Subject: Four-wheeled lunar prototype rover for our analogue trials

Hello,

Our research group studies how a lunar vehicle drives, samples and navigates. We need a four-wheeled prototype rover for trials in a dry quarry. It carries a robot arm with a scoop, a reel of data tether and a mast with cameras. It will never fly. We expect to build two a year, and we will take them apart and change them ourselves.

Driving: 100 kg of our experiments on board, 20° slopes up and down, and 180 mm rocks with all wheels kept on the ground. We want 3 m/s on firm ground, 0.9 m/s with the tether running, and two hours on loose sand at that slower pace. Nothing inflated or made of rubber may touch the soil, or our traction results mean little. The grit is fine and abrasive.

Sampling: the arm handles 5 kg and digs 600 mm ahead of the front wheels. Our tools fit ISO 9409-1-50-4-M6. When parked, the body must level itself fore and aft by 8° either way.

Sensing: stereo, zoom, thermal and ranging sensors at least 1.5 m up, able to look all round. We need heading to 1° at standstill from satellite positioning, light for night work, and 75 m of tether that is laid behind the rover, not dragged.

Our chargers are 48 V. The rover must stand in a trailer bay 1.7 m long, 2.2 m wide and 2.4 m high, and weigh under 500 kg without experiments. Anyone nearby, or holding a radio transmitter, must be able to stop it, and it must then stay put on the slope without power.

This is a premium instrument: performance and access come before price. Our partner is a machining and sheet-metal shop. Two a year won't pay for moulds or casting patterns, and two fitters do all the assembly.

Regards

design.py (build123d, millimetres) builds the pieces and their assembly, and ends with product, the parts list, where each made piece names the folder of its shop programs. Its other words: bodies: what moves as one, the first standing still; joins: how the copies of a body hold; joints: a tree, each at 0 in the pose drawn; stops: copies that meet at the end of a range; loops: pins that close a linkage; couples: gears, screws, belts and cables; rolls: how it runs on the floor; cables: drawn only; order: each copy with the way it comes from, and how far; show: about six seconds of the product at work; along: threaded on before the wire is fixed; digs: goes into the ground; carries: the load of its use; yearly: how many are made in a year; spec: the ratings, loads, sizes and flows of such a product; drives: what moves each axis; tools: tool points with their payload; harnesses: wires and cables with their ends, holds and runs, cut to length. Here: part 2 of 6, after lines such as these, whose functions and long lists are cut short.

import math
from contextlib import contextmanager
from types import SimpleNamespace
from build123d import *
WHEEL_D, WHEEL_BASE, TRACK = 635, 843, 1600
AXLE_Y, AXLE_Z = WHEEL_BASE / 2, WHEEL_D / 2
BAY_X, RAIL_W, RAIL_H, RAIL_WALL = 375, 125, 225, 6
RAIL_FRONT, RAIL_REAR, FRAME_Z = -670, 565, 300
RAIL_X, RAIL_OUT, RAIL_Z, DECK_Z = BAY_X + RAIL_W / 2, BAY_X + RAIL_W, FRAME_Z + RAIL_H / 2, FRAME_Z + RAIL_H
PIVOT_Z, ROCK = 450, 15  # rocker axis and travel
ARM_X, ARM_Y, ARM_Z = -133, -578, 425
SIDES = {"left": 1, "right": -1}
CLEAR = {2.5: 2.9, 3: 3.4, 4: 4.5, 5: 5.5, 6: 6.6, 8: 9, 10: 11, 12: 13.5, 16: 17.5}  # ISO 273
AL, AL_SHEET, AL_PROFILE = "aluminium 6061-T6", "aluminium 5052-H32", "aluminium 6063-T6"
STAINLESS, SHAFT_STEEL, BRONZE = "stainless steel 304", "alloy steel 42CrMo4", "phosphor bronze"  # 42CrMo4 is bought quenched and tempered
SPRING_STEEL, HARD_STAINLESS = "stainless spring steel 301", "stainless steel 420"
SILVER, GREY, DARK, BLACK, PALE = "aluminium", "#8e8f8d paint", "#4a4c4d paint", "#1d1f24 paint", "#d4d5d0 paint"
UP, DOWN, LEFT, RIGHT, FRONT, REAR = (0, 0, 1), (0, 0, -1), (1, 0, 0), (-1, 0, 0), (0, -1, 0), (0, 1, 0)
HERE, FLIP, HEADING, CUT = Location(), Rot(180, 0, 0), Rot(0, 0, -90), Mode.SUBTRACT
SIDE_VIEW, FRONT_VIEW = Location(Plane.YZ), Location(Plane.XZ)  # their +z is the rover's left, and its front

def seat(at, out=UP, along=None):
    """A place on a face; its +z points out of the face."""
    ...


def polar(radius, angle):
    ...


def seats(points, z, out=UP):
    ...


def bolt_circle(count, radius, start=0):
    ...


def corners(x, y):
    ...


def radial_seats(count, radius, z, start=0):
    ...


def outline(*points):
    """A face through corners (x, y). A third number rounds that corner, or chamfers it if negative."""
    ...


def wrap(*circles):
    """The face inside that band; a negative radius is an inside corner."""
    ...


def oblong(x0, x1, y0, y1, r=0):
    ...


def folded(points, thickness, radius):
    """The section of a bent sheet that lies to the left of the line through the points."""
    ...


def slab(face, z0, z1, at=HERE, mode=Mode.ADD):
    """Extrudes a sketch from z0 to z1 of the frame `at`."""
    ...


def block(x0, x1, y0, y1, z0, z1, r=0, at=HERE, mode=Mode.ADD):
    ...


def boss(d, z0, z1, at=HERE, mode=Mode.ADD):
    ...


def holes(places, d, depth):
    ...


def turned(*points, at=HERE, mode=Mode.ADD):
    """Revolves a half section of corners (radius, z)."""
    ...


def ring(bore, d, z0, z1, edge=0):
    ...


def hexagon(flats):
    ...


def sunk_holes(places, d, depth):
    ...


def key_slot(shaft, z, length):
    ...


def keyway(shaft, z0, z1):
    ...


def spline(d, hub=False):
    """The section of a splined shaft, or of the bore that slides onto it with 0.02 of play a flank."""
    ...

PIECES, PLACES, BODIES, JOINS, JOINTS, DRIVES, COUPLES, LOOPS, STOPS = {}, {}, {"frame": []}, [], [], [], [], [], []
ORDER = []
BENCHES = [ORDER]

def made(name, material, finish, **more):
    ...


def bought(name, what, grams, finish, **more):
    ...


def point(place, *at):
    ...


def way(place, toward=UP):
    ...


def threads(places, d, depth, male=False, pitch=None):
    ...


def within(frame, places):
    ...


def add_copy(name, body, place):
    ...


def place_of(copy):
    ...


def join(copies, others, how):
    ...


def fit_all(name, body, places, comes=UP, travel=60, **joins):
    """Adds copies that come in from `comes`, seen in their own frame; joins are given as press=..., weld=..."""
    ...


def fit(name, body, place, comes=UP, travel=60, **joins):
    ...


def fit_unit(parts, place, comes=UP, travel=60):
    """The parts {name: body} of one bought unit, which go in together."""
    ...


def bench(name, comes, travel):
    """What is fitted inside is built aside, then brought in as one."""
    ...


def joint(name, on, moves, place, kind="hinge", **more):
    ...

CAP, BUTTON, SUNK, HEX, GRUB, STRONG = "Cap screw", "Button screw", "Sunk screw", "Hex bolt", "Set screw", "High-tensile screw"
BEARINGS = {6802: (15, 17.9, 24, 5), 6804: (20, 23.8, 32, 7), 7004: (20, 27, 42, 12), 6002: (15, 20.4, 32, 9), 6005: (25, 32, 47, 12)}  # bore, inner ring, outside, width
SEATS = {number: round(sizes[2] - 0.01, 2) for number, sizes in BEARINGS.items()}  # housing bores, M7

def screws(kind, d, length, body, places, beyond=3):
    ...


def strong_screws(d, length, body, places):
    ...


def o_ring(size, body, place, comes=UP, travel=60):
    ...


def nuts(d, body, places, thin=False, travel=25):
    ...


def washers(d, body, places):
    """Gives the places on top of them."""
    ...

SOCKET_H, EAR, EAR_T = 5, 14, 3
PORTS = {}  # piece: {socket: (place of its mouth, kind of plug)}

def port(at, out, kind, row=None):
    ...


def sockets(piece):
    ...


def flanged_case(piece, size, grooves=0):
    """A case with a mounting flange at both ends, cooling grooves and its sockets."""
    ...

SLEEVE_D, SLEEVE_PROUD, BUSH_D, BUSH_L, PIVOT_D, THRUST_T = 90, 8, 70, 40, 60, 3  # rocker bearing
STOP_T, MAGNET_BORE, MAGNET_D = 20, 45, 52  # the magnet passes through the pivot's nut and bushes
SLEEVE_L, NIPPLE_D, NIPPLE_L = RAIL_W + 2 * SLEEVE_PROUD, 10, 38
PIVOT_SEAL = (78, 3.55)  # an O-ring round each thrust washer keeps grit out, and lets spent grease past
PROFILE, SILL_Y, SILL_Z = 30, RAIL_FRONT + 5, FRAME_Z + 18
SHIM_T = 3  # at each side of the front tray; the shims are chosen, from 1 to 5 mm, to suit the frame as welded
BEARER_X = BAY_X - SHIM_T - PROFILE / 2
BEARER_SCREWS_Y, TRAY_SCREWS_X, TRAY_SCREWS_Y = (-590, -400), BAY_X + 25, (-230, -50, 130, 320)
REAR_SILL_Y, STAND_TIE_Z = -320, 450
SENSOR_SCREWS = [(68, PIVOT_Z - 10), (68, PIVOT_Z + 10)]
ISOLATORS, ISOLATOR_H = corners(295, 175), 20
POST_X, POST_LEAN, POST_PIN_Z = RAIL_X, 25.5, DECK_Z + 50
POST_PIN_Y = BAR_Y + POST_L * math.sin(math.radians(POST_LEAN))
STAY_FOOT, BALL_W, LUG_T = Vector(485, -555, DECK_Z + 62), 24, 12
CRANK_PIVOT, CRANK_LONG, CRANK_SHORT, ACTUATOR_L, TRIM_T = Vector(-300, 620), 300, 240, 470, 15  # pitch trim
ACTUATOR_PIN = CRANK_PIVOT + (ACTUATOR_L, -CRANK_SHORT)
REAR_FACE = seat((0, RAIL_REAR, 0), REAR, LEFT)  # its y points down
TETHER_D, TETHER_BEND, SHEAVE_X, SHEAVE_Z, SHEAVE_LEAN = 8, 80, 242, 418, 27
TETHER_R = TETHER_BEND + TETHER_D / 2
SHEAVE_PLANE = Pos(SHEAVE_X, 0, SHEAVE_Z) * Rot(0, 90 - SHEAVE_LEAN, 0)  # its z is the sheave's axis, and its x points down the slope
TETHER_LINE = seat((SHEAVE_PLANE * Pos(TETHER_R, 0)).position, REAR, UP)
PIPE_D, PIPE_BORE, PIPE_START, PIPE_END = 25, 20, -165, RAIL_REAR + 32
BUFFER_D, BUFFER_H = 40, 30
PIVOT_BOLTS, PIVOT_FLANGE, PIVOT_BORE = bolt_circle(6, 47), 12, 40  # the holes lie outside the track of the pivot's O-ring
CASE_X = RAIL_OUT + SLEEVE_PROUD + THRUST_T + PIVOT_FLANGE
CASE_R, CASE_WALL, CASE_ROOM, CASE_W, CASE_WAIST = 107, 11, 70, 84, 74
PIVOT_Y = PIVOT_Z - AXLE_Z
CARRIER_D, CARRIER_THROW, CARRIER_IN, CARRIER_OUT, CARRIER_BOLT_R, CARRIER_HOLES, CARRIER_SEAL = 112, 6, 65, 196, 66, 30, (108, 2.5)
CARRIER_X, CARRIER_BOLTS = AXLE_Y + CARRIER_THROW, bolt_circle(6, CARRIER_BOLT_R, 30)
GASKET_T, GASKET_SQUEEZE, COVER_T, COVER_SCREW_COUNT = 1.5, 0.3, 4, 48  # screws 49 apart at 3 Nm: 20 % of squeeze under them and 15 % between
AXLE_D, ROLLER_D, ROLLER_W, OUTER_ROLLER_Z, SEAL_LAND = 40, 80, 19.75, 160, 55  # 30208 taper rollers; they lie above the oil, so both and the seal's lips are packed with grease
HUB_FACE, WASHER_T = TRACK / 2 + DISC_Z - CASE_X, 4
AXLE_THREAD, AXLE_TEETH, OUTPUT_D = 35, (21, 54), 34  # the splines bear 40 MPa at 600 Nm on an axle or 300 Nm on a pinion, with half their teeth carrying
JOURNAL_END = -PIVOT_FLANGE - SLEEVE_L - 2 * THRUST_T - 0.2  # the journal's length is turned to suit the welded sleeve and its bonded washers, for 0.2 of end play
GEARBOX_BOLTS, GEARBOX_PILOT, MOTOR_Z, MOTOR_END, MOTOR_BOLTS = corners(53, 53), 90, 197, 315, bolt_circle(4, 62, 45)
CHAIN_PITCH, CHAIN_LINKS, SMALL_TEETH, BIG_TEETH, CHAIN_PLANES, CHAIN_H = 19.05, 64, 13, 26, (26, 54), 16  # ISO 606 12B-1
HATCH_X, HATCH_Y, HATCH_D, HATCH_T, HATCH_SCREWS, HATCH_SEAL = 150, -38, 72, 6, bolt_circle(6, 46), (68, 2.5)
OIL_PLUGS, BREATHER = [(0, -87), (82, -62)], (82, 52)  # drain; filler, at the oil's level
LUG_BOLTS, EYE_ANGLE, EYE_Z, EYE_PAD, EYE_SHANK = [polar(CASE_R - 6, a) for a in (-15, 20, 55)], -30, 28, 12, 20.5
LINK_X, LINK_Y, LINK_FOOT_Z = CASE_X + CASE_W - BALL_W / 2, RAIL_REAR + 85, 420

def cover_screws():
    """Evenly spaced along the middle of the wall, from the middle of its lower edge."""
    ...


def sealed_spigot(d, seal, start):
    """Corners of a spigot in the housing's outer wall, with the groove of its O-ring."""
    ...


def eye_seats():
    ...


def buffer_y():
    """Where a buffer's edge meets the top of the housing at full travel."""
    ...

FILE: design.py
@made("Chain hatch", AL, DARK)
def make_chain_hatch():
    r, top = HATCH_D / 2 + 18, CASE_W + HATCH_T
    with BuildPart() as part:
        turned((0, CASE_ROOM), *sealed_spigot(HATCH_D, HATCH_SEAL, CASE_ROOM), (r, CASE_W), (r, top, -1), (0, top))
        holes(seats(HATCH_SCREWS, top), CLEAR[6], HATCH_T)
    return part.part


@bought("Breather", "breather plug M16 x 1.5 with splash baffle and dust filter", 30, "brass", threads=threads([HERE], 16, 10, male=True, pitch=1.5))
def make_breather():
    with BuildPart() as part:
        slab(hexagon(22), 0, 6)
        turned((0, -10), (8, -10, -1), (8, 8), (10, 8), (10, 16, 2), (0, 16))
        boss(5, -10, 10, mode=CUT)
    return part.part


@bought("Oil plug", "screw plug DIN 908 M16 x 1.5 with sealing ring", 22, "zinc steel", threads=threads([HERE], 16, 12, male=True, pitch=1.5))
def make_oil_plug():
    with BuildPart() as part:
        turned((0, -12), (8, -12, -1), (8, 0), (10.5, 0), (10.5, 4, -0.5), (0, 4))
        slab(hexagon(8), -3.5, 4, mode=CUT)
    return part.part


GEARBOX = "two-speed planetary gearbox, 15:1 and 50:1, 300 Nm, shifted by hand at rest"
SERVO = "brushless servo motor 48 V 1.5 kW 3000 rpm with 24 V spring-applied 12 Nm brake and encoder"
PORTS["Drive motor"] = {"power": port((-14, 78, 270), DOWN, "lead"), "signal": port((16, 78, 270), DOWN, "M12 8")}


@bought("Gearbox", GEARBOX, 6200, DARK, threads=threads(seats(MOTOR_BOLTS, MOTOR_Z), 6, 12))
def make_gearbox():
    with BuildPart() as part:
        block(-65, 65, -65, 65, CASE_W, CASE_W + 12, 10)
        turned((0, 71), (GEARBOX_PILOT / 2 - 0.02, 71, -1), (GEARBOX_PILOT / 2 - 0.02, CASE_W), (56, CASE_W), (56, MOTOR_Z - 12), (68, MOTOR_Z - 12), (68, MOTOR_Z), (0, MOTOR_Z))
        boss(28, 50, 72, seat((0, 0, 160), REAR))  # range knob
        boss(45.1, 71, MOTOR_Z, mode=CUT)
        holes(Pos(0, 0, MOTOR_Z), 80, 4)
        holes(seats(GEARBOX_BOLTS, CASE_W + 12), CLEAR[8], 12)
        holes(seats(MOTOR_BOLTS, MOTOR_Z), 6, 12)
        boss(60, 99.9, 120.1, mode=CUT)
    return part.part


@bought("Gearbox output", GEARBOX, 1500, "steel", threads=threads([Pos(0, 0, 12.5) * FLIP], 10, 24))
def make_gearbox_output():
    with BuildPart() as part:
        turned((0, 68), (22.5, 68), (22.5, 100), (29, 100), (29, 120), (22.5, 120), (22.5, 150), (0, 150))
        slab(spline(OUTPUT_D), 12.5, 68)
        boss(10, 12.5, 37, mode=CUT)
    return part.part


@bought("Gearbox input", GEARBOX, 300, "steel")
def make_gearbox_input():
    with BuildPart() as part:
        ring(19, 45, 150.5, 192, 0.5)
    return part.part


@bought("Drive motor", SERVO, 4900, BLACK)
def make_drive_motor():
    with BuildPart() as part:
        turned((9.55, MOTOR_Z - 3), (39.98, MOTOR_Z - 3), (39.98, MOTOR_Z), (68, MOTOR_Z), (68, MOTOR_Z + 10), (55, MOTOR_Z + 10), (55, MOTOR_END), (9.55, MOTOR_END),
               (9.55, 300.1), (31, 300.1), (31, 209.9), (9.55, 209.9))
        block(-30, 30, 45, 96, 270, MOTOR_END - 3, 5)  # terminal box
        holes(seats(MOTOR_BOLTS, MOTOR_Z + 10), CLEAR[6], 10)
        sockets("Drive motor")
    return part.part


@bought("Drive rotor", SERVO, 1900, "steel")
def make_drive_rotor():
    with BuildPart() as part:
        turned((0, 160), (9.5, 160, -1), (9.5, 210), (30, 210), (30, 300), (9.5, 300), (9.5, MOTOR_END + 50), (0, MOTOR_END + 50))
    return part.part


@bought("Drive brake", SERVO, 1100, "zinc steel")
def make_drive_brake():
    with BuildPart() as part:
        ring(19.4, 96, MOTOR_END, MOTOR_END + 34, 1)
    return part.part


@bought("Drive encoder", SERVO, 120, "zinc steel")
def make_drive_encoder():
    with BuildPart() as part:
        ring(19.4, 56, MOTOR_END + 34, MOTOR_END + 56, 1)
    return part.part


@bought("Motor cover", SERVO, 280, BLACK)
def make_motor_cover():
    with BuildPart() as part:
        turned((52, MOTOR_END), (55, MOTOR_END, -1), (55, MOTOR_END + 64, 8), (0, MOTOR_END + 64), (0, MOTOR_END + 61), (52, MOTOR_END + 61, 5))
    return part.part


@made("End washer", STAINLESS, "stainless steel")
def make_end_washer():
    with BuildPart() as part:
        ring(CLEAR[10], 46, 0, WASHER_T)
    return part.part


@bought("Tow eye", "eye bolt DIN 580 M12", 180, "zinc steel", threads=threads([HERE], 12, EYE_SHANK, male=True))
def make_tow_eye():
    with BuildPart() as part:
        turned((0, -EYE_SHANK), (6, -EYE_SHANK, -0.6), (6, 0), (15, 0), (13, 8), (0, 8))
        with Locations(Pos(0, 0, 28) * Rot(0, 90, 0)):
            Torus(21, 6)
    return part.part


SENSOR_H = 38
PORTS["Rocker sensor"] = {"out": port((78, 0, -18), LEFT, "lead")}


@bought("Rocker sensor", "absolute magnetic angle sensor head, 3.3 V, analogue", 45, "black plastic")
def make_rocker_sensor():
    with BuildPart() as part:
        block(54, 78, -16, 16, -SENSOR_H, 0, 2)
        block(MAGNET_D / 2 + 1, 56, -8, 8, -SENSOR_H, 10 - SENSOR_H)
        holes(seats([(y, z - PIVOT_Z) for y, z in SENSOR_SCREWS], 0), CLEAR[4], SENSOR_H)
        sockets("Rocker sensor")
    return part.part


@bought("Rocker magnet", "magnet ring 45 x 52 x 7", 25, "blackened steel")
def make_rocker_magnet():
    with BuildPart() as part:
        ring(MAGNET_BORE + 0.05, MAGNET_D, 0, 7, 0.5)
    return part.part


# ================================================================ differential linkage and pitch trim
LINK_L, ROD_END_OUT = CRANK_PIVOT.Y - LINK_FOOT_Z, 36
# Laden and on two diagonal wheels, with no rocker on its buffer, the lever's pin carries 3.8 kN and the actuator 4.8 kN.
# That gives 125 MPa in the crank's pin, at most 192 in the grooves of its seals, and 220 Nm on a pin's flange, which its screws keep shut to 600 Nm.
PIN_D, PIN_BUSH_D, PIN_BUSH_L, PIN_PLAY, CRANK_T, TRIM_STROKE = 30, 38, 30, 0.4, 20, 88
PIN_FLANGE_D, PIN_FLANGE_T, PIN_SPIGOT, PIN_SCREWS = 70, 10, 25, bolt_circle(4, 26, 45)
CRANK_PIN_L, LEVER_PIN_L = RAIL_W + 2 * (TRIM_T + THRUST_T) + PIN_PLAY, PIN_BUSH_L + PIN_PLAY
PIN_SEAL, LEVER_PIN_SEALS = (26, 2.5), [PIN_FLANGE_T + 5, PIN_FLANGE_T + PIN_BUSH_L - 5]  # O-rings in the pin, near each end of a bush, keep grit out
CRANK_PIN_SEALS = LEVER_PIN_SEALS + [CRANK_PIN_L - PIN_PLAY - PIN_BUSH_L + z for z in LEVER_PIN_SEALS]
CRANK_Z = TRIM_T + THRUST_T + PIN_FLANGE_T
ACTUATOR_PIN_D, ACTUATOR_PIN_L, CHEEK_T, CLEVIS_PLAY, BOSS_FOOT = 16, 40, 11, 0.3, 10  # both ends of the actuator are pinned in double shear
CLEVIS_TOP = CRANK_Z + CRANK_T + CLEVIS_PLAY + CHEEK_T
FORK_PIN_D, FORK_GROOVE_D, FORK_W, EYE_BUSH_D = 20, 19, 40, 25  # fork head DIN 71752 G 20 x 40


@made("Link lug", "structural steel S355", DARK)
def make_link_lug():
    tip = (LINK_Y - CARRIER_X, LINK_FOOT_Z - AXLE_Z)
    with BuildPart() as part:
        slab(wrap((*LUG_BOLTS[0], 17), (*tip, 20), (*LUG_BOLTS[2], 17), (0, 0, -81)), 0, LUG_T)
        holes(seats(LUG_BOLTS, LUG_T), CLEAR[8], LUG_T)
        holes(seats([tip], LUG_T), 12, LUG_T)
    return part.part


@made("Differential lever", "structural steel S355", DARK)
def make_differential_lever():
    with BuildPart() as part:
        slab(wrap((-LINK_X, 0, 16), (0, 0, 38), (LINK_X, 0, 16), (0, 0, 38)), 0, LUG_T)
        Hole(PIN_BUSH_D / 2)
        holes(seats(bolt_circle(2, LINK_X), LUG_T), 12, LUG_T)
    return part.part


@made("Trim crank", AL, SILVER)
def make_trim_crank():
    with BuildPart() as part:
        slab(wrap((0, 0, 42), (CRANK_LONG, 0, 38), (78, 78, -40), (0, CRANK_SHORT, 24)), 0, CRANK_T)
        for centre in seats([(0, 0), (CRANK_LONG, 0)], CRANK_T):
            holes(centre, PIN_SPIGOT, CRANK_T)
            holes(within(centre, seats(PIN_SCREWS, 0)), CLEAR[8], CRANK_T)
        holes(Pos(0, CRANK_SHORT, CRANK_T), EYE_BUSH_D, CRANK_T)
    return part.part


@made("Pin bush", BRONZE, "bronze")
def make_pin_bush():
    r, bore, end = PIN_BUSH_D / 2 + 0.035, PIN_D / 2 + 0.025, PIN_BUSH_L - THRUST_T  # pressed in, which closes its bore to size
    with BuildPart() as part:
        turned((bore, -THRUST_T, -1.5), (r + 3, -THRUST_T, -0.5), (r + 3, 0), (r, 0), (r, end, -0.5), (bore, end, -1.5))
    return part.part


@made("Eye bush", BRONZE, "bronze")
def make_eye_bush():
    with BuildPart() as part:
        ring(FORK_PIN_D + 0.05, EYE_BUSH_D + 0.06, 0, CRANK_T, 0.5)  # pressed in
    return part.part


def flanged_pin(length, seals):
    """It stands on the crank, located by its spigot; an end washer keeps it in its bush."""
    r, spigot, end = PIN_D / 2 - 0.02, PIN_SPIGOT / 2 - 0.02, PIN_FLANGE_T + length
    floor = PIN_SEAL[0] / 2
    grooves = [corner for z in seals for corner in ((r, z - 1.7), (floor, z - 1.7), (floor, z + 1.7), (r, z + 1.7))]
    with BuildPart() as part:
        turned((0, -15), (spigot, -15, -1), (spigot, 0), (PIN_FLANGE_D / 2, 0, -0.5), (PIN_FLANGE_D / 2, PIN_FLANGE_T, -0.5), (r, PIN_FLANGE_T, 1.5), *grooves, (r, end, -1), (0, end))
        holes(seats(PIN_SCREWS, PIN_FLANGE_T), 8, PIN_FLANGE_T)
        holes(Pos(0, 0, end), 10, 27)
    return part.part


@made("Crank pin", SHAFT_STEEL, "blackened steel")
def make_crank_pin():
    """Its length is turned to suit the bushes in the frame as welded, so that the end washer leaves it its play."""
    return flanged_pin(CRANK_PIN_L, CRANK_PIN_SEALS)


@made("Lever pin", SHAFT_STEEL, "blackened steel")
def make_lever_pin():
    return flanged_pin(LEVER_PIN_L, LEVER_PIN_SEALS)


@bought("Actuator pin", "shoulder screw ISO 7379 16 x 40, M12", 110, "blackened steel", threads=threads([HERE], 12, 18, male=True))
def make_actuator_pin():
    r, top = ACTUATOR_PIN_D / 2 - 0.025, ACTUATOR_PIN_L + 11
    with BuildPart() as part:
        turned((0, -18), (6, -18, -0.6), (6, 0), (r, 0), (r, ACTUATOR_PIN_L), (12, ACTUATOR_PIN_L), (12, top, -1), (0, top))
        slab(hexagon(8), top - 6, top, mode=CUT)
    return part.part


@bought("Fork pin", "clevis pin 20 x 46 with head and ring groove", 130, "zinc steel")
def make_fork_pin():
    r, neck, groove = FORK_PIN_D / 2 - 0.02, FORK_GROOVE_D / 2, -FORK_W - 0.2
    with BuildPart() as part:
        turned((0, -46), (r, -46, -1), (r, groove - 1.3), (neck, groove - 1.3), (neck, groove), (r, groove), (r, 0), (14, 0), (14, 4, -1), (0, 4))
    return part.part


@bought("Fork ring", "plain snap ring (circlip without lugs) for a 20 mm shaft", 1.2, "stainless steel", material=SPRING_STEEL, flexible=True)
def make_fork_ring():
    with BuildPart() as part:
        ring(FORK_GROOVE_D, FORK_GROOVE_D + 4, 0, 1.2)
        block(0, FORK_GROOVE_D, -0.25, 0.25, 0, 1.2, mode=CUT)
    return part.part


ROD_END = "male rod end M12 with wide ball, 20 degrees of tilt, with a rubber boot on each side"  # the boots, in the 6.5 between its body and the ball's ends, are left off


@bought("Rod end", ROD_END, 80, "steel", threads=threads([seat((54, 0, 0), LEFT)], 12, 34, male=True))
def make_rod_end():
    with BuildPart() as part:
        boss(32, -5.5, 5.5)
        turned((0, 14), (5, 14), (6, 19), (6, 54, -0.6), (0, 54), at=SIDE_VIEW)
        Sphere(12.03, mode=CUT)
    return part.part


@bought("Rod end ball", ROD_END, 40, "chrome")
def make_rod_end_ball():
    with BuildPart() as part:
        Sphere(12)
        boss(16, -BALL_W / 2, BALL_W / 2)
        Hole(6.03)
    return part.part


@made("Link", AL, SILVER)
def make_link():
    with BuildPart() as part:
        turned((0, ROD_END_OUT), (12, ROD_END_OUT, -1.5), (12, LINK_L - ROD_END_OUT, -1.5), (0, LINK_L - ROD_END_OUT))
        holes([Pos(0, 0, ROD_END_OUT) * FLIP, Pos(0, 0, LINK_L - ROD_END_OUT)], 12, 28)
    return part.part


ACTUATOR = "ball screw actuator 24 V 4 A, 7000 N at 5 mm/s, 180 mm stroke, with fork head, potentiometer and a load brake that holds 18 kN"
PORTS["Trim actuator"] = {"in": port((-62, 60, 30), UP, "lead")}


@bought("Trim actuator", ACTUATOR, 4900, GREY)
def make_trim_actuator():
    with BuildPart() as part:
        boss(50, -310, -34, SIDE_VIEW)
        slab(wrap((0, 0, 30), (60, 0, 30)), -90, -34, SIDE_VIEW)
        boss(58, -220, -90, Pos(0, 60) * SIDE_VIEW)
        slab(wrap((-36, 0, 19), (0, 0, 19)), -CRANK_T / 2, CRANK_T / 2)
        Hole(ACTUATOR_PIN_D / 2)
        boss(30.1, -310, -60, SIDE_VIEW, CUT)
        sockets("Trim actuator")
    return part.part


@bought("Actuator rod", ACTUATOR, 1300, "chrome")
def make_actuator_rod():
    half = FORK_W / 2
    with BuildPart() as part:
        block(-25, 60, -half, half, -half, half, 8)
        block(-25, FORK_W, -half, half, -CRANK_T / 2 - 0.15, CRANK_T / 2 + 0.15, mode=CUT)
        boss(30, 60, 318, SIDE_VIEW)
        Hole(FORK_PIN_D / 2)
    return part.part


# ---------------------------------------------------------------- assembly of frame, modules and linkage
cross = fit("Cross member", "frame", Pos(0, RAIL_REAR - RAIL_W / 2, RAIL_Z))
RAILS, SLEEVES, STOP_SEATS = {}, {}, {}
for side, i in SIDES.items():
    RAILS[side] = beam = fit(f"{side.title()} rail", "frame", Pos(i * RAIL_X, 0, RAIL_Z), (i, 0, 0), weld=cross)
    SLEEVES[side] = fit("Pivot sleeve", "frame", seat((i * (BAY_X - SLEEVE_PROUD), 0, PIVOT_Z), (i, 0, 0), (0, i, 0)), travel=150, weld=beam)
    fit("Rail cap", "frame", Pos(i * RAIL_X, RAIL_FRONT, RAIL_Z) * FRONT_VIEW, weld=beam)
    fit("Rear cap", "frame", Pos(i * RAIL_X, 0, RAIL_Z) * REAR_FACE, weld=beam)
    STOP_SEATS[side] = [seat((i * (CASE_X + CASE_W / 2), j * buffer_y(), DECK_Z), UP, (i, 0, 0)) for j in (-1, 1)]
    fit_all("Stop plate", "frame", STOP_SEATS[side], weld=beam)
    fit_all("Box bracket", "frame", [seat((x, y, DECK_Z), UP, (i, 0, 0)) for x, y in ISOLATORS if x * i > 0], weld=beam)
    fit("Post clevis", "frame", Pos(i * POST_X, POST_PIN_Y, DECK_Z), weld=beam)
    fit("Stay foot", "frame", Pos(i * (STAY_FOOT.X - (BALL_W + LUG_T) / 2) - LUG_T / 2, STAY_FOOT.Y, DECK_Z) * SIDE_VIEW, REAR, weld=beam)
TRIM_PLATES = [fit("Trim plate", "frame", REAR_FACE, weld=cross), fit("Trim plate", "frame", REAR_FACE * Pos(0, 0, -RAIL_W - TRIM_T), DOWN, weld=cross)]
actuator_foot = REAR_FACE * Pos(ACTUATOR_PIN.X, -ACTUATOR_PIN.Y)
fit("Actuator boss", "frame", actuator_foot, weld=cross)
fit("Tether pipe", "frame", TETHER_LINE, travel=PIPE_END - PIPE_START, weld=cross)

MODULES, WHEELS, MOTORS, ROCKER_SENSORS = {}, {}, {}, {}
for side, i in SIDES.items():
    rocker, shaft_body, rotor_body = f"{side} rocker", f"{side} drive shaft", f"{side} drive rotor"
    MODULES[side] = module = seat((i * CASE_X, 0, AXLE_Z), (i, 0, 0), (0, i, 0))
    sleeve, pivot, upright = place_of(SLEEVES[side]), module * Pos(0, PIVOT_Y), module * Rot(0, 0, 90)
    for mouth in (sleeve, sleeve * Pos(0, 0, SLEEVE_L) * FLIP):
        fit("Pivot bush", "frame", mouth, DOWN, press=SLEEVES[side])
        fit("Thrust washer", "frame", mouth * FLIP, glue=SLEEVES[side])  # so that it slides on steel only
        o_ring(PIVOT_SEAL, "frame", mouth * Pos(0, 0, -THRUST_T / 2), DOWN)
    fit("Grease nipple", "frame", Pos(i * RAIL_X, 0, DECK_Z))
    buffers = fit_all("Rocker buffer", "frame", [s * Pos(0, 0, -BUFFER_H) for s in STOP_SEATS[side]], DOWN)
    screws(BUTTON, 8, 30, "frame", [s * Pos(0, 0, STOP_T) for s in STOP_SEATS[side]])
    with bench(f"{side} module", way(module), 200):
        housing = fit("Drive housing", rocker, module)
        _, output, sun = fit_unit({"Gearbox": rocker, "Gearbox output": shaft_body, "Gearbox input": rotor_body}, upright, travel=90)
        screws(CAP, 8, 25, rocker, within(module, seats(GEARBOX_BOLTS, CASE_W + 12)))
        MOTORS[side], rotor, *_ = fit_unit({"Drive motor": rocker, "Drive rotor": rotor_body, "Drive brake": rocker, "Drive encoder": rocker, "Motor cover": rocker}, module)
        join(sun, rotor, "press")  # by the gearbox's clamping hub
        screws(CAP, 6, 20, rocker, within(module, seats(MOTOR_BOLTS, MOTOR_Z + 10)))
        pinions = {1: fit("Drive sprocket", shaft_body, upright * Pos(0, 0, CHAIN_PLANES[1]) * FLIP, travel=80), -1: fit("Drive sprocket", shaft_body, upright * Pos(0, 0, CHAIN_PLANES[0]), DOWN)}
        fit("End washer", shaft_body, module * Pos(0, 0, 8), DOWN)
        screws(HEX, 10, 25, shaft_body, [module * Pos(0, 0, 8) * FLIP])
        joint(rocker, "frame", rocker, seat(pivot.position, LEFT), range=[-ROCK, ROCK], holds_by="load")  # the ground sets it
        joint(shaft_body, rocker, shaft_body, module * Pos(0, 0, 110))
        joint(rotor_body, rocker, rotor_body, module * Pos(0, 0, 255))
        for end, j in (("front", -1), ("rear", 1)):
            wheel, k = f"{side} {end} wheel", i * j
            hub, plane = module * Pos(k * AXLE_Y, 0), Pos(0, 0, CHAIN_PLANES[k > 0])
            eccentric = module * Rot(0, 0, 90 - 90 * k) * Pos(CARRIER_X, 0)
            with bench(f"{side} {end} carrier", way(hub), 90):
                carrier = fit("Bearing carrier", rocker, eccentric)
                o_ring(CARRIER_SEAL, rocker, eccentric * Pos(0, 0, (CASE_ROOM + CASE_W) / 2), DOWN, 20)
                inner = fit_unit({"Roller cup": rocker, "Roller cone": wheel}, hub * Pos(0, 0, CARRIER_IN + ROLLER_W) * FLIP)
                fit("Cone spacer", wheel, hub, travel=120)
                outer = fit_unit({"Roller cup": rocker, "Roller cone": wheel}, hub * Pos(0, 0, OUTER_ROLLER_Z))
                join([inner[0], outer[0]], carrier, "press")
                fit("Axle seal", rocker, hub * Pos(0, 0, CARRIER_OUT - 11), press=carrier)
            screws(CAP, 8, 25, rocker, within(eccentric, seats(CARRIER_BOLTS, CASE_W + 12)))
            fit("Axle", wheel, hub, travel=200, press=[inner[1], outer[1]])  # the inner cone is backed from the open side of the case
            chain_wheel = fit("Wheel sprocket", wheel, hub * plane * (FLIP if k > 0 else HERE), (0, 0, k), 80)
            fit("Axle nut", wheel, hub * Pos(0, 0, 15) * FLIP)
            belt = add_copy("Chain", rocker, module * plane * Rot(0, 0, 90 - 90 * k))
            BENCHES[-1].append({"put": [belt], "in_place": "threaded"})
            hatch = module * Pos(k * HATCH_X, HATCH_Y)
            with bench(f"{side} {end} hatch", way(hatch), 30):
                fit("Chain hatch", rocker, hatch)
                o_ring(HATCH_SEAL, rocker, hatch * Pos(0, 0, (CASE_ROOM + CASE_W) / 2), DOWN, 20)
            screws(CAP, 6, 16, rocker, within(hatch, seats(HATCH_SCREWS, CASE_W + HATCH_T)))
            WHEELS[wheel] = hub * Pos(0, 0, TRACK / 2 - CASE_X)
            joint(wheel, rocker, wheel, hub * Pos(0, 0, 120))
            COUPLES.append({"follows": wheel, "drive": shaft_body, "between": [chain_wheel, pinions[k]], "belt": belt})
        COUPLES.append({"follows": rotor_body, "drive": shaft_body, "ratio": 50, "between": [sun, output], "unit": True})
        # Low gear: 4.8 Nm x 50 x 0.93 at the sprockets, and as much at each of the two wheels behind the 2:1 chains.
        DRIVES.append({"joint": shaft_body, "by": [MOTORS[side], rotor], "rated": 222, "peak": 300, "speed": 360, "brake": True})
        fit("Cover gasket", rocker, module * Pos(0, 0, -GASKET_T), DOWN)
        fit("Chain cover", rocker, module * Pos(0, 0, GASKET_SQUEEZE - GASKET_T - COVER_T), DOWN)
        screws(BUTTON, 5, 14, rocker, within(module, seats(cover_screws(), GASKET_SQUEEZE - GASKET_T - COVER_T, DOWN)))
        trunnion = fit("Pivot shaft", rocker, pivot, DOWN)
        screws(CAP, 8, 95, rocker, within(pivot, seats(PIVOT_BOLTS, CASE_W)))
        fit_all("Oil plug", rocker, within(module, seats(OIL_PLUGS, CASE_W)), travel=20)
        fit("Breather", rocker, module * Pos(*BREATHER, CASE_W), travel=20)
        fit_all("Tow eye", rocker, within(module, eye_seats()))
        fit("Link lug", rocker, Pos(i * (CASE_X + CASE_W + LUG_T / 2) - LUG_T / 2, CARRIER_X, AXLE_Z) * SIDE_VIEW, (0, 0, i))
        screws(CAP, 8, 25, rocker, within(module, seats([(i * (CARRIER_X + x), y) for x, y in LUG_BOLTS], CASE_W + LUG_T)))
    nut_face = pivot * Pos(0, 0, JOURNAL_END - THRUST_T)
    fit("Pivot washer", rocker, nut_face, DOWN)
    fit("Pivot nut", rocker, nut_face * FLIP)
    fit("Rocker magnet", rocker, nut_face * Pos(0, 0, -22), DOWN, glue=trunnion)
    ROCKER_SENSORS[side] = fit("Rocker sensor", "frame", seat((i * BAY_X, 0, PIVOT_Z), (i, 0, 0), REAR), DOWN)
    screws(CAP, 4, 45, "frame", [seat((i * (BAY_X - SENSOR_H), y, z), (-i, 0, 0)) for y, z in SENSOR_SCREWS])
    STOPS += [{"joint": rocker, "at": j * ROCK, "between": [housing, buffer]} for j, buffer in zip((-1, 1), buffers)]

crank_at = REAR_FACE * Pos(CRANK_PIVOT.X, -CRANK_PIVOT.Y, CRANK_Z)
crank_pin_at, lever_pin_at = crank_at * FLIP, crank_at * Pos(CRANK_LONG, 0, CRANK_T)
lever_at = lever_pin_at * Pos(0, 0, PIN_FLANGE_T + THRUST_T)
rod_at = crank_at * Pos(0, CRANK_SHORT, CRANK_T / 2)
actuator_at = rod_at * Pos(ACTUATOR_L, 0)
fit("Pin bush", "frame", crank_pin_at * Pos(0, 0, PIN_FLANGE_T + THRUST_T), DOWN, press=TRIM_PLATES[0])
fit("Pin bush", "frame", crank_pin_at * Pos(0, 0, CRANK_Z + RAIL_W + TRIM_T) * FLIP, DOWN, press=TRIM_PLATES[1])
with bench("crank", way(crank_at), 180):
    fit("Eye bush", "trim crank", crank_at * Pos(0, CRANK_SHORT), press=fit("Trim crank", "trim crank", crank_at))
    for name, place, seals in (("Crank pin", crank_pin_at, CRANK_PIN_SEALS), ("Lever pin", lever_pin_at, LEVER_PIN_SEALS)):
        fit(name, "trim crank", place)
        strong_screws(8, 30, "trim crank", washers(8, "trim crank", within(place, seats(PIN_SCREWS, -CRANK_T, DOWN))))
        for z in seals:
            o_ring(PIN_SEAL, "trim crank", place * Pos(0, 0, z), UP, CRANK_PIN_L)
with bench("lever", way(lever_at), 40):
    fit("Pin bush", "lever", lever_at, DOWN, press=fit("Differential lever", "lever", lever_at))
for place in (crank_pin_at * Pos(0, 0, PIN_FLANGE_T + CRANK_PIN_L), lever_pin_at * Pos(0, 0, PIN_FLANGE_T + LEVER_PIN_L)):
    fit("End washer", "trim crank", place)
    screws(HEX, 10, 25, "trim crank", [place * Pos(0, 0, WASHER_T)])
trim_drive = [add_copy("Trim actuator", "actuator", actuator_at), add_copy("Actuator rod", "actuator rod", rod_at)]
ORDER.append({"put": trim_drive, "from": way(HERE, DOWN), "travel": 70})
fit("Actuator pin", "frame", actuator_foot * Pos(0, 0, CLEVIS_TOP - ACTUATOR_PIN_L))
fork_bolt = fit("Fork pin", "actuator rod", rod_at * Pos(0, 0, FORK_W / 2))
fit("Fork ring", "actuator rod", rod_at * Pos(0, 0, -FORK_W / 2 - 0.3) * FLIP, travel=8, snap=fork_bolt)
joint("trim crank", "frame", "trim crank", crank_at)
joint("lever", "trim crank", "lever", lever_at)
joint("actuator", "frame", "actuator", actuator_at)
joint("pitch trim", "actuator", "actuator rod", rod_at * seat((200, 0, 0), LEFT), "slide", range=[-TRIM_STROKE, TRIM_STROKE])
LOOPS.append({"between": ["actuator rod", "trim crank"], "at": point(rod_at), "axis": way(rod_at)})
DRIVES.append({"joint": "pitch trim", "by": trim_drive, "rated": 7000, "peak": 7000, "speed": 5, "brake": True})
for side, i in SIDES.items():
    body, rocker = f"{side} link", f"{side} rocker"
    foot, top = seat((i * LINK_X, LINK_Y, LINK_FOOT_Z), (-i, 0, 0), UP), seat((i * LINK_X, LINK_Y, CRANK_PIVOT.Y), REAR, DOWN)
    with bench(body, way(top), 60):
        fit("Link", body, Pos(foot.position))
        for end, carrier in ((foot, rocker), (top, "lever")):
            nuts(12, body, [end * seat((ROD_END_OUT, 0, 0), RIGHT)], thin=True)
            fit_unit({"Rod end": body, "Rod end ball": carrier}, end, RIGHT)
    screws(CAP, 12, 40, rocker, [foot * Pos(0, 0, BALL_W / 2)])
    screws(CAP, 12, 40, "lever", [top * Pos(0, 0, BALL_W / 2)])
    joint(body, "lever", body, seat(top.position, DOWN), "ball")
    LOOPS.append({"between": [body, rocker], "at": point(foot), "type": "ball"})


# ================================================================ front tray of 30 mm slotted profile, 8 mm slots
SLOT_W, SLOT_LIP, SLOT_INNER, SLOT_DEPTH, CORE_HOLE, HEAD_BORE = 8.2, 2.2, 16.5, 9, 6.8, 14
LEG_SPAN, PEDESTAL_T, PEDESTAL_HOLE = (92, ARM_Y - SILL_Y), 12, 70
LEGS = [(ARM_X + x, ARM_Y + y) for x, y in corners(*LEG_SPAN)]
LEG_XS, MID_SILL_Y = (LEGS[0][0], LEGS[-1][0]), LEGS[-1][1]
SILL_TOP, TOP_RAIL_Z, TOP_RAIL_X = SILL_Z + PROFILE / 2, DECK_Z + 18, 180
UPRIGHT_XS, STAND_XS, STAND_TOP = (200, BEARER_X), (176, 316), 720
BRACE_RISE, BRACE_RUN, BRACE_T, GUIDE_H, DOWEL_SEAT = 72, 84, 4, 50, 7.98

ARM_BOLTS, ARM_DOWELS = bolt_circle(4, 66, 45), bolt_circle(2, 66, 90)  # four M8 on a 132 circle, two 8 mm dowels
CONTROLLER, PLUG_GASKET_T = (2 * LEG_SPAN[1] - EAR, 140, 68), 16


def profile_corners():
    h = PROFILE / 2
    half = [(h, 1 - h), (h, -SLOT_W / 2), (h - SLOT_LIP, -SLOT_W / 2), (h - SLOT_LIP, -SLOT_INNER / 2), (h - 5, -SLOT_INNER / 2), (h - SLOT_DEPTH, 4 - SLOT_INNER / 2)]
    face = half + [(x, -y) for x, y in half[::-1]]
    return [(x * c - y * s, x * s + y * c) for c, s in ((1, 0), (0, 1), (-1, 0), (0, -1)) for x, y in face]


def head_seat(z, out=FRONT):
    """The floor of a slot, on which a joining screw's head bears."""
    return seat(Vector(out) * (PROFILE / 2 - SLOT_DEPTH) + (0, 0, z), out)


def profile(z0, z1, tapped=(), joints=(), fixings=()):
    with BuildPart() as part:
        slab(outline(*profile_corners()), z0, z1)
        boss(CORE_HOLE, z0, z1, mode=CUT)
        for z in tapped:
            holes(seat((0, 0, z), UP if z == z1 else DOWN), 8, 24)
        for places, d in ((joints, 8), (fixings, 6)):
            for place in places:
                boss(HEAD_BORE, 0, SLOT_DEPTH, place, CUT)
                holes(place, CLEAR[d], PROFILE / 2)
    return part.part


FRONT_SILL_JOINTS = [head_seat(x) for x in (*LEG_XS, UPRIGHT_XS[0])]
BEARER_JOINTS, BEARER_FIXINGS = [head_seat(y) for y in (MID_SILL_Y, REAR_SILL_Y)], [head_seat(y, REAR) for y in BEARER_SCREWS_Y]
SILL_END, BEARER_FRONT = BEARER_X - PROFILE / 2, SILL_Y + PROFILE / 2


@made("Front sill", AL_PROFILE, SILVER)
def make_front_sill():
    with BuildPart() as part:
        add(profile(SHIM_T - BAY_X, BAY_X - SHIM_T, joints=FRONT_SILL_JOINTS))
        holes([head_seat(i * BEARER_X, LEFT) for i in (-1, 1)], SLOT_W, PROFILE / 2)
    return part.part


@made("Bearer", AL_PROFILE, SILVER)
def make_bearer():
    return profile(BEARER_FRONT, REAR_SILL_Y + PROFILE / 2, [BEARER_FRONT], BEARER_JOINTS, BEARER_FIXINGS)


@made("Tray shim", AL_SHEET, SILVER)
def make_tray_shim():
    half = PROFILE / 2 - 1
    with BuildPart() as part:
        block(-half, half, -half, half, 0, SHIM_T, 2)
        slab(wrap((-PROFILE, 0, CLEAR[6] / 2), (0, 0, CLEAR[6] / 2)), 0, SHIM_T, mode=CUT)
    return part.part


@made("Middle sill", AL_PROFILE, SILVER)
def make_middle_sill():
    return profile(-SILL_END, SILL_END, (-SILL_END, SILL_END), [head_seat(x) for x in LEG_XS])


@made("Rear sill", AL_PROFILE, SILVER)
def make_rear_sill():
    return profile(-SILL_END, SILL_END, (-SILL_END, SILL_END), [head_seat(x) for x in STAND_XS])


@made("Pedestal leg", AL_PROFILE, SILVER)
def make_pedestal_leg():
    return profile(SILL_TOP, ARM_Z - PEDESTAL_T, (SILL_TOP, ARM_Z - PEDESTAL_T))


@made("Upright", AL_PROFILE, SILVER)
def make_upright():
    return profile(SILL_TOP, TOP_RAIL_Z - PROFILE / 2, (SILL_TOP, TOP_RAIL_Z - PROFILE / 2))


@made("Stand post", AL_PROFILE, SILVER)
def make_stand_post():
    return profile(SILL_TOP, STAND_TOP, [SILL_TOP], fixings=[head_seat(STAND_TIE_Z, RIGHT)])


@made("Stand tie", AL, SILVER)
def make_stand_tie():
    with BuildPart() as part:
        ring(CLEAR[6], 28, 0, BAY_X - STAND_XS[1] - PROFILE / 2, 0.5)  # steadies the reel against the rail
    return part.part


@made("Top rail", AL_PROFILE, SILVER)
def make_top_rail():
    return profile(TOP_RAIL_X, RAIL_OUT, joints=[head_seat(x, REAR) for x in UPRIGHT_XS])


@made("Tether guide", AL, SILVER)
def make_tether_guide():
    with BuildPart() as part:
        turned((4.25, 0), (11, 0, -0.5), (11, GUIDE_H - 12), (8, GUIDE_H), (4.25, GUIDE_H))
    return part.part


@made("Pedestal brace", AL, SILVER)
def make_pedestal_brace():
    with BuildPart() as part:
        slab(wrap((0, BRACE_RISE, 12), (BRACE_RUN, 0, 12)), 0, BRACE_T)
        holes(seats([(0, BRACE_RISE), (BRACE_RUN, 0)], BRACE_T), CLEAR[6], BRACE_T)
    return part.part


@made("Pedestal plate", AL, "#77787a paint")
def make_pedestal_plate():
    x, y = (span + PROFILE / 2 for span in LEG_SPAN)
    with BuildPart() as part:
        block(-x, x, -y, y, -PEDESTAL_T, 0, 6)
        holes(HERE, PEDESTAL_HOLE, PEDESTAL_T)
        sunk_holes(seats(corners(*LEG_SPAN), 0), 8, PEDESTAL_T)
        holes(seats(ARM_BOLTS, 0), 8, PEDESTAL_T)
        holes(seats(ARM_DOWELS, 0), DOWEL_SEAT, PEDESTAL_T)
    return part.part


@made("Plug gasket", "foam", "black rubber")
def make_plug_gasket():
    """Squeezed by a quarter between controller and pedestal plate, it shuts the arm's plug and hollow base off from the dust."""
    with BuildPart() as part:
        ring(PEDESTAL_HOLE + 4, PEDESTAL_HOLE + 50, 0, PLUG_GASKET_T)
    return part.part


@bought("Slot nut", "slot nut M6 for 8 mm slots", 9, "zinc steel", threads=threads([Pos(0, 0, -0.4)], 6, 6.6))
def make_slot_nut():
    half = [(3.9, -0.4), (3.9, -SLOT_LIP), (7.5, -SLOT_LIP), (7.5, -5), (5.5, -7)]
    with BuildPart() as part:
        slab(outline(*half, *[(-y, z) for y, z in half[::-1]]), -9, 9, SIDE_VIEW)
        Hole(3)
    return part.part


PORTS["Arm controller"] = {"arm": port((0, 0, CONTROLLER[2]), UP, "pluggable 5.08 4"), "power": port((CONTROLLER[0] / 2, -30, 40), LEFT, "M12 power 4"), "data": port((CONTROLLER[0] / 2, 0, 40), LEFT, "M12 8"),
                           "stop": port((CONTROLLER[0] / 2, 30, 40), LEFT, "M12 4")}


@bought("Arm controller", "robot arm controller 48 V, Ethernet to CAN, with terminator, safe stop input, brake chopper and a bus breaker that trips over 8 A (25 A for 2 s)", 1500, DARK)
def make_arm_controller():
    with BuildPart() as part:
        flanged_case("Arm controller", CONTROLLER, 3)
    return part.part


# ================================================================ tether reel (z points forward from the stand)
REEL_X, REEL_Z, STAND_T = 262, 652, 8
REEL = seat((REEL_X, REAR_SILL_Y - PROFILE / 2 - STAND_T, REEL_Z), FRONT, LEFT)
STAND_SCREWS = [(x - REEL_X, y) for x in STAND_XS for y in (-30, 30)]
FLANGE_D, FLANGE_T, FLANGE_WINDOWS, DRUM_D, DRUM_WALL, DRUM_Z, DRUM_L = 312, 3, 16, 200, 10, 14, 185
DRUM_SCREWS, DRUM_END = bolt_circle(6, (DRUM_D - DRUM_WALL) / 2), DRUM_Z + DRUM_L
REEL_PLATE_T, COIL_D = 5, FLANGE_D - 24
REEL_HUB_Z, REEL_HUB_SCREWS = DRUM_END + FLANGE_T + REEL_PLATE_T, bolt_circle(4, 32, 45)
REEL_KEYS = [(-35, 32), (REEL_HUB_Z + 20, 32)]
QUILL_L, QUILL_T, QUILL_SCREWS, SLIP_SCREWS, REEL_DRIVE_SCREWS, REEL_LEAD = 110, 9, bolt_circle(4, 43, 20), bolt_circle(2, 28.5, 90), corners(28, 28), (0, -64)
# The tether's inner end dives into the drum down a ramp beside the front flange, and a clip anchors it; five turns always stay on
RAMP_R, RAMP_START, RAMP_W, TAIL_SPAN = 56, 114, TETHER_D + 2, (10, 80)
RAMP = Rot(0, 0, RAMP_START) * Pos(DRUM_D / 2 - RAMP_R, 0, DRUM_END) * FLIP  # the centre of its curve
DRUM_CLIP = seat((DRUM_D / 2 - DRUM_WALL, 0, DRUM_END - 32), RIGHT, UP)
FLARE_ANGLE, FAIRLEAD_D, FAIRLEAD_SOCKET, FAIRLEAD_GRUBS = 75, 150, 24, radial_seats(3, 21, -12)[:2]
# Level wind: a slide carries the sheave along under the drum, 8 mm for each turn that the reel's encoder counts, and reverses at the flanges
WIND_TRAVEL, COIL_LEAN = (DRUM_L - TETHER_D) / 2, SHEAVE_LEAN + 7  # the groove takes the 7 degrees by which the tether leans more off a full drum, and less off a bare one
SHEAVE_Y = REEL.position.Y - DRUM_Z - DRUM_L / 2 + TETHER_R
SHEAVE = Pos(0, SHEAVE_Y) * SHEAVE_PLANE
SHEAVE_D, SHEAVE_W, GROOVE_R, GROOVE_FLARE, SHEAVE_OFF, SHEAVE_PIN_D = 176, 16, 4.5, 15, 13, 16
SHEAVE_CLIP_D, SHEAVE_CLIP_T = 33.7, 1.2  # a circlip DIN 472 32 x 1.2 keeps the sheave on its bearing
SHEAVE_CLIP_GROOVE = (-BEARINGS[6002][3] / 2 - SHEAVE_CLIP_T - 0.1, -BEARINGS[6002][3] / 2)
GUARD_T, GUARD_GAP, GUARD_TABS, GUARD_SCREWS = 2, 1.5, (-80, -35), [(18, -8), (18, 8)]
SLIDE_W, SLIDE_H, SLIDE_L, CARRIAGE_L, CARRIAGE_H, CARRIAGE_SCREWS = 40, 30, 270, 60, 10, corners(12, 23)
SLIDE = Pos(221, SHEAVE_Y, SILL_TOP)
CARRIAGE_TOP, BRACKET_FOOT = Pos(0, 0, SLIDE_H + CARRIAGE_H), 8
SLIDE_EARS = [(-29, MID_SILL_Y - SHEAVE_Y), (29, MID_SILL_Y - SHEAVE_Y), (29, REAR_SILL_Y - SHEAVE_Y)]


@made("Reel stand", AL, DARK)
def make_reel_stand():
    with BuildPart() as part:
        block(STAND_SCREWS[0][0] - PROFILE / 2, STAND_SCREWS[-1][0] + PROFILE / 2, -85, STAND_TOP - REEL_Z, -STAND_T, 0, 8)
        holes(HERE, 40, STAND_T)
        holes(Pos(*REEL_LEAD), 16, STAND_T)
        holes(seats(STAND_SCREWS, 0), CLEAR[6], STAND_T)
        holes(seats(QUILL_SCREWS, 0), 6, STAND_T)
        holes(seats(REEL_DRIVE_SCREWS, 0), 5, STAND_T)
    return part.part


@made("Reel quill", AL, SILVER)
def make_reel_quill():
    outside, width = SEATS[6005], BEARINGS[6005][3]
    with BuildPart() as part:
        turned((outside / 2, 0, -0.5), (51, 0, -0.5), (51, QUILL_T, -0.5), (34, QUILL_T, 2), (34, QUILL_L, -0.5), (outside / 2, QUILL_L, -0.5), (outside / 2, QUILL_L - width), (20, QUILL_L - width), (20, width), (outside / 2, width))
        holes(seats(QUILL_SCREWS, QUILL_T), CLEAR[6], QUILL_T)
        holes(seats(SLIP_SCREWS, QUILL_L), 4, 12)
    return part.part


@made("Reel shaft", "stainless steel 303", "stainless steel")
def make_reel_shaft():
    width = BEARINGS[6005][3]
    with BuildPart() as part:
        turned((0, -62), (9.99, -62, -1), (9.99, -4), (12.505, -4, -1), (12.505, width), (15, width), (15, QUILL_L - width), (12.505, QUILL_L - width), (12.505, QUILL_L + 2), (12.48, QUILL_L + 3),
               (12.48, REEL_HUB_Z - 5, -0.5), (9.99, REEL_HUB_Z - 5), (9.99, REEL_HUB_Z + 60), (7, REEL_HUB_Z + 66), (7, REEL_HUB_Z + 88, -1), (0, REEL_HUB_Z + 88))
        for slot in REEL_KEYS:
            key_slot(20, *slot)
    return part.part


def ramp_outline():
    far = RAMP_R + RAMP_W
    return Face(Wire([Edge.make_three_point_arc(*[polar(RAMP_R, a) for a in (5, 50, 95)]), Edge.make_three_point_arc(*[polar(far, a) for a in (95, 80, 60)]),
                      Edge.make_line(polar(RAMP_R, 95), polar(far, 95)), *Wire.make_polygon([polar(far, 60), polar(far + 20, 50), polar(far + 20, 5), polar(RAMP_R, 5)], close=False).edges()]))


@made("Reel drum", AL, SILVER)
def make_reel_drum():
    with BuildPart() as part:
        ring(DRUM_D - 2 * DRUM_WALL, DRUM_D, DRUM_Z, DRUM_END)
        holes(seats(DRUM_SCREWS, DRUM_END) + seats(DRUM_SCREWS, DRUM_Z, DOWN), 5, 14)
        slab(ramp_outline(), 0, RAMP_W, RAMP, CUT)
        holes(DRUM_CLIP * Pos(0, 0, 1), 5, DRUM_WALL + 1)
        holes(DRUM_CLIP * Pos(0, 0, DRUM_D - DRUM_WALL), 9, DRUM_WALL + 1)  # for the driver
    return part.part


@made("Reel flange", AL_SHEET, BLACK)
def make_reel_flange():
    with BuildPart() as part:
        with BuildSketch():
            Circle(FLANGE_D / 2)
            Circle(DRUM_D / 2 - DRUM_WALL - 4, mode=CUT)
            with PolarLocations(0, FLANGE_WINDOWS // 2, 90):
                for i in (-1, 1):  # drop-shaped windows in mirrored pairs
                    add(wrap((*polar(124, i * 12), 15), (*polar(136, i * 6), 8)), mode=CUT)
        extrude(amount=FLANGE_T)
        holes(seats(DRUM_SCREWS, FLANGE_T), CLEAR[5], FLANGE_T)
    return part.part


@made("Reel plate", AL, GREY)
def make_reel_plate():
    with BuildPart() as part:
        ring(36.3, DRUM_D + 8, 0, REEL_PLATE_T)
        holes(seats(DRUM_SCREWS, REEL_PLATE_T), CLEAR[5], REEL_PLATE_T)
        holes(seats(REEL_HUB_SCREWS, REEL_PLATE_T), CLEAR[6], REEL_PLATE_T)
    return part.part


REEL_GRUB = seat((24, 0, 24), LEFT)


@made("Reel hub", AL, "#77787a paint")
def make_reel_hub():
    with BuildPart() as part:
        turned((10, -REEL_PLATE_T, -0.5), (18, -REEL_PLATE_T, -0.5), (18, 0), (40, 0), (40, 10, -1), (24, 10, 2), (24, 45, -4), (10, 45, -0.5))
        holes(seats(REEL_HUB_SCREWS, 10), 6, 10)
        holes(Rot(0, 0, 180) * REEL_GRUB, 6, 16)
        keyway(20, -REEL_PLATE_T, 45)
    return part.part


@made("Tether pipe", AL, DARK)
def make_tether_pipe():
    with BuildPart() as part:
        ring(PIPE_BORE, PIPE_D, PIPE_START, PIPE_END)
        turned((0, PIPE_START), (PIPE_BORE / 2 + 1.5, PIPE_START), (0, PIPE_START + PIPE_BORE / 2 + 1.5), mode=CUT)
    return part.part


@made("Fairlead", AL, SILVER)
def make_fairlead():
    throat, socket, neck, lip = PIPE_BORE / 2, PIPE_D / 2 + 0.1, 21, FAIRLEAD_D / 2
    corner = 2 + TETHER_BEND * math.tan(math.radians(FLARE_ANGLE / 2))
    mouth = corner + (lip - throat) / math.tan(math.radians(FLARE_ANGLE))
    with BuildPart() as part:
        turned((socket, -FAIRLEAD_SOCKET, -1), (neck, -FAIRLEAD_SOCKET, -1), (neck, mouth - 32, 50), (lip, mouth - 10), (lip, mouth - 1, 2),
               (lip - math.tan(math.radians(FLARE_ANGLE)), mouth - 1), (throat, corner, TETHER_BEND), (throat, 0), (socket, 0))
        holes(FAIRLEAD_GRUBS, 6, neck - throat)
    return part.part


def sheave_groove():
    """Corners of the groove's section: a round bottom between flared sides."""
    apex = TETHER_BEND + GROOVE_R - GROOVE_R / math.sin(math.radians(GROOVE_FLARE))
    half = (SHEAVE_D / 2 - apex) * math.tan(math.radians(GROOVE_FLARE))
    return [(SHEAVE_D / 2, -half), (apex, 0, GROOVE_R), (SHEAVE_D / 2, half)]


@made("Sheave", AL, "black anodised aluminium")
def make_sheave(grooved=True):
    r, half, bore, floor = SHEAVE_D / 2, SHEAVE_W / 2, SEATS[6002] / 2, BEARINGS[6002][3] / 2
    with BuildPart() as part:
        turned((bore, -half, -0.5), (r, -half, -0.5), *sheave_groove() * grooved, (r, half, -0.5), (bore - 2, half), (bore - 2, floor), (bore, floor))
        holes(seats(bolt_circle(6, 52, 45), half), 24, SHEAVE_W)
        if grooved:
            boss(SHEAVE_CLIP_D, *SHEAVE_CLIP_GROOVE, mode=CUT)
    return part.part


@bought("Sheave circlip", "circlip DIN 472 for a 32 mm bore", 2.2, "blackened steel", material="spring steel", flexible=True)
def make_sheave_circlip():
    r = SHEAVE_CLIP_D / 2
    with BuildPart() as part:
        boss(SHEAVE_CLIP_D, 0, SHEAVE_CLIP_T)
        boss(SHEAVE_CLIP_D - 5.2, 0, SHEAVE_CLIP_T, Pos(0.6, 0), CUT)
        block(r - 5.2, r - 0.8, -6, 6, 0, SHEAVE_CLIP_T, 1.5)
        block(0, 2 * r, -1.8, 1.8, 0, SHEAVE_CLIP_T, mode=CUT)
        holes(seats([(r - 3, -3.9), (r - 3, 3.9)], SHEAVE_CLIP_T), 2.5, SHEAVE_CLIP_T)
    return part.part


@made("Sheave pin", "stainless steel 303", "stainless steel")
def make_sheave_pin():
    bore, race, _, width = BEARINGS[6002]
    r, tail, neck, groove = bore / 2 + 0.005, SHEAVE_PIN_D / 2 + 0.025, SMALL.groove / 2, width / 2 + SMALL.clip + 0.1  # the tail is pressed in 0.05 tight
    with BuildPart() as part:
        turned((0, -SHEAVE_OFF - 16), (tail, -SHEAVE_OFF - 16, -1), (tail, -SHEAVE_OFF), (race / 2 - 0.2, -SHEAVE_OFF), (race / 2 - 0.2, -width / 2), (r, -width / 2),
               (r, width / 2), (neck, width / 2), (neck, groove), (r, groove), (r, SHEAVE_W / 2, -0.5), (0, SHEAVE_W / 2))
    return part.part


@made("Sheave bracket", AL, SILVER)
def make_sheave_bracket():
    face = (SLIDE * CARRIAGE_TOP).inverse() * SHEAVE * Pos(0, 0, -SHEAVE_OFF)
    top, back, chin = ((p.X, p.Z) for p in ((face * Pos(x, 0, z)).position for x, z in ((-16, 0), (-16, -20), (28, 0))))
    half = SLIDE_W / 2 - 1
    with BuildPart() as part:
        block(-half, half, -CARRIAGE_L / 2, CARRIAGE_L / 2, 0, BRACKET_FOOT)
        slab(outline((-half, 0), (half, 0), chin, top, back, (-half, 30)), -15, 15, FRONT_VIEW)
        holes(seats(CARRIAGE_SCREWS, BRACKET_FOOT), CLEAR[5], BRACKET_FOOT)
        holes(face, SHEAVE_PIN_D, SLIDE_W)
        holes(within(face, seats(GUARD_SCREWS, 0)), 4, 12)
    return part.part


@made("Sheave guard", STAINLESS, "stainless steel")
def make_sheave_guard():
    """Two fingers reach over the rim and keep a slack tether in the groove."""
    reach = SHEAVE_D / 2 + GUARD_GAP + GUARD_T
    with BuildPart() as part:
        boss(52, 0, GUARD_T)
        for angle in GUARD_TABS:
            slab(folded([(0, 0), (reach, 0), (reach, SHEAVE_OFF + SHEAVE_W / 2)], GUARD_T, GUARD_T), -7, 7, Rot(0, 0, angle) * FRONT_VIEW)
        Hole(10.5)
        holes(seats(GUARD_SCREWS, GUARD_T), CLEAR[4], GUARD_T)
    return part.part


WIND_SLIDE = "sealed lead screw slide with servo motor 24 V 1 A, CAN and home switch, 180 mm stroke, 150 N, 40 mm/s"
PORTS["Wind slide"] = {"in": port((0, SLIDE_L / 2 + 60, SLIDE_W / 2), REAR, "lead")}


@bought("Wind slide", WIND_SLIDE, 1100, BLACK)
def make_wind_slide():
    x, y = SLIDE_W / 2, SLIDE_L / 2
    with BuildPart() as part:
        block(-x, x, -y, y, 0, SLIDE_H)
        block(-10, 10, 14 - y, y - 14, 10, SLIDE_H - 6, mode=CUT)
        block(-5, 5, 14 - y, y - 14, 10, SLIDE_H, mode=CUT)
        slab(oblong(-x, x, 0, SLIDE_W, 4), -y - 60, -y, FRONT_VIEW)  # motor
        for u, v in SLIDE_EARS:
            block(u - 12, u + 12, v - 12, v + 12, 0, EAR_T, 3)
        holes(seats(SLIDE_EARS, EAR_T), CLEAR[6], EAR_T)
        sockets("Wind slide")
    return part.part


@bought("Wind carriage", WIND_SLIDE, 150, SILVER, threads=threads(within(CARRIAGE_TOP, seats(CARRIAGE_SCREWS, 0)), 5, 9))
def make_wind_carriage():
    x, y = SLIDE_W / 2, CARRIAGE_L / 2
    with BuildPart() as part:
        block(-x, x, -y, y, SLIDE_H + 0.05, SLIDE_H + CARRIAGE_H)
        block(-4.95, 4.95, -y, y, 11, SLIDE_H + 1)
        block(-9.95, 9.95, -y, y, 10.05, SLIDE_H - 6.05)
        holes(within(CARRIAGE_TOP, seats(CARRIAGE_SCREWS, 0)), 5, 9)
    return part.part


TETHER_TAIL = RAMP * Rot(0, 0, TAIL_SPAN[1]) * seat((RAMP_R + TETHER_D / 2 + 0.1, 0, RAMP_W / 2), REAR, LEFT)


@bought("Tether", "Ethernet tether cable 8 mm with aramid braid, 400 N working pull, 90 m, as wound", 4500, "white plastic")
def make_tether():
    with BuildPart() as part:
        ring(DRUM_D, COIL_D, DRUM_Z, DRUM_END, 2)
        revolve(TETHER_TAIL * Face(Wire.make_circle(TETHER_D / 2)), -RAMP.z_axis, TAIL_SPAN[1] - TAIL_SPAN[0])
    return part.part


REEL_DRIVE = "DC gear motor 24 V 4 A, self-locking worm 50:1, 100 rpm, 4 Nm, hollow shaft, with 8 Nm slip clutch and encoder"
REEL_RING = "through-bore slip ring, 25 mm bore, Ethernet and power"
PORTS["Reel drive"] = {"in": port((-30, -38, -50), FRONT, "lead")}
PORTS["Reel slip ring"] = {"out": port((0, -36, QUILL_L + 20), FRONT, "lead")}
PORTS["Reel slip rotor"] = {"out": port((-21, -1, QUILL_L + 52), FRONT, "solder")}


@bought("Reel drive", REEL_DRIVE, 1900, DARK)
def make_reel_drive():
    with BuildPart() as part:
        block(-50, 37, -38, 45, -63, -STAND_T, 10)
        boss(48, 45, 160, seat((-30, 0, -36), REAR))
        holes(HERE, 30.1, 70)
        boss(50, -50.1, -19.9, mode=CUT)
        holes(seats(REEL_DRIVE_SCREWS, 0), CLEAR[5], 70)
        sockets("Reel drive")
    return part.part


@bought("Reel drive output", REEL_DRIVE, 350, "steel")
def make_reel_drive_output():
    with BuildPart() as part:
        turned((10, -64), (15, -64), (15, -50), (24, -50), (24, -20), (15, -20), (15, -7), (10, -7, -0.5))
        keyway(20, -64, -7)
    return part.part


@bought("Reel slip ring", REEL_RING, 260, "black plastic")
def make_reel_slip_ring():
    with BuildPart() as part:
        ring(40.2, 72, QUILL_L, QUILL_L + 42, 0.5)
        holes(seats(SLIP_SCREWS, QUILL_L + 42), CLEAR[4], 42)
        sockets("Reel slip ring")
    return part.part


SLIP_GRUB = seat((20, 0, QUILL_L + 50), LEFT)


@bought("Reel slip rotor", REEL_RING, 110, SILVER, threads=threads([SLIP_GRUB], 4, 7.5))
def make_reel_slip_rotor():
    with BuildPart() as part:
        ring(25, 40, QUILL_L + 4, QUILL_L + 57, 0.5)
        holes(SLIP_GRUB, 4, 9)
        sockets("Reel slip rotor")
    return part.part


# ---------------------------------------------------------------- assembly of tray and reel
def slot_nuts(places, travel):
    """They slide in along their own x, from the profile's end."""
    fit_all("Slot nut", "frame", places, LEFT, travel)
    return places


def raised(places, by):
    return [p * Pos(0, 0, by) for p in places]


controller_at = Pos(ARM_X, ARM_Y, SILL_TOP) * Rot(0, 0, 90)
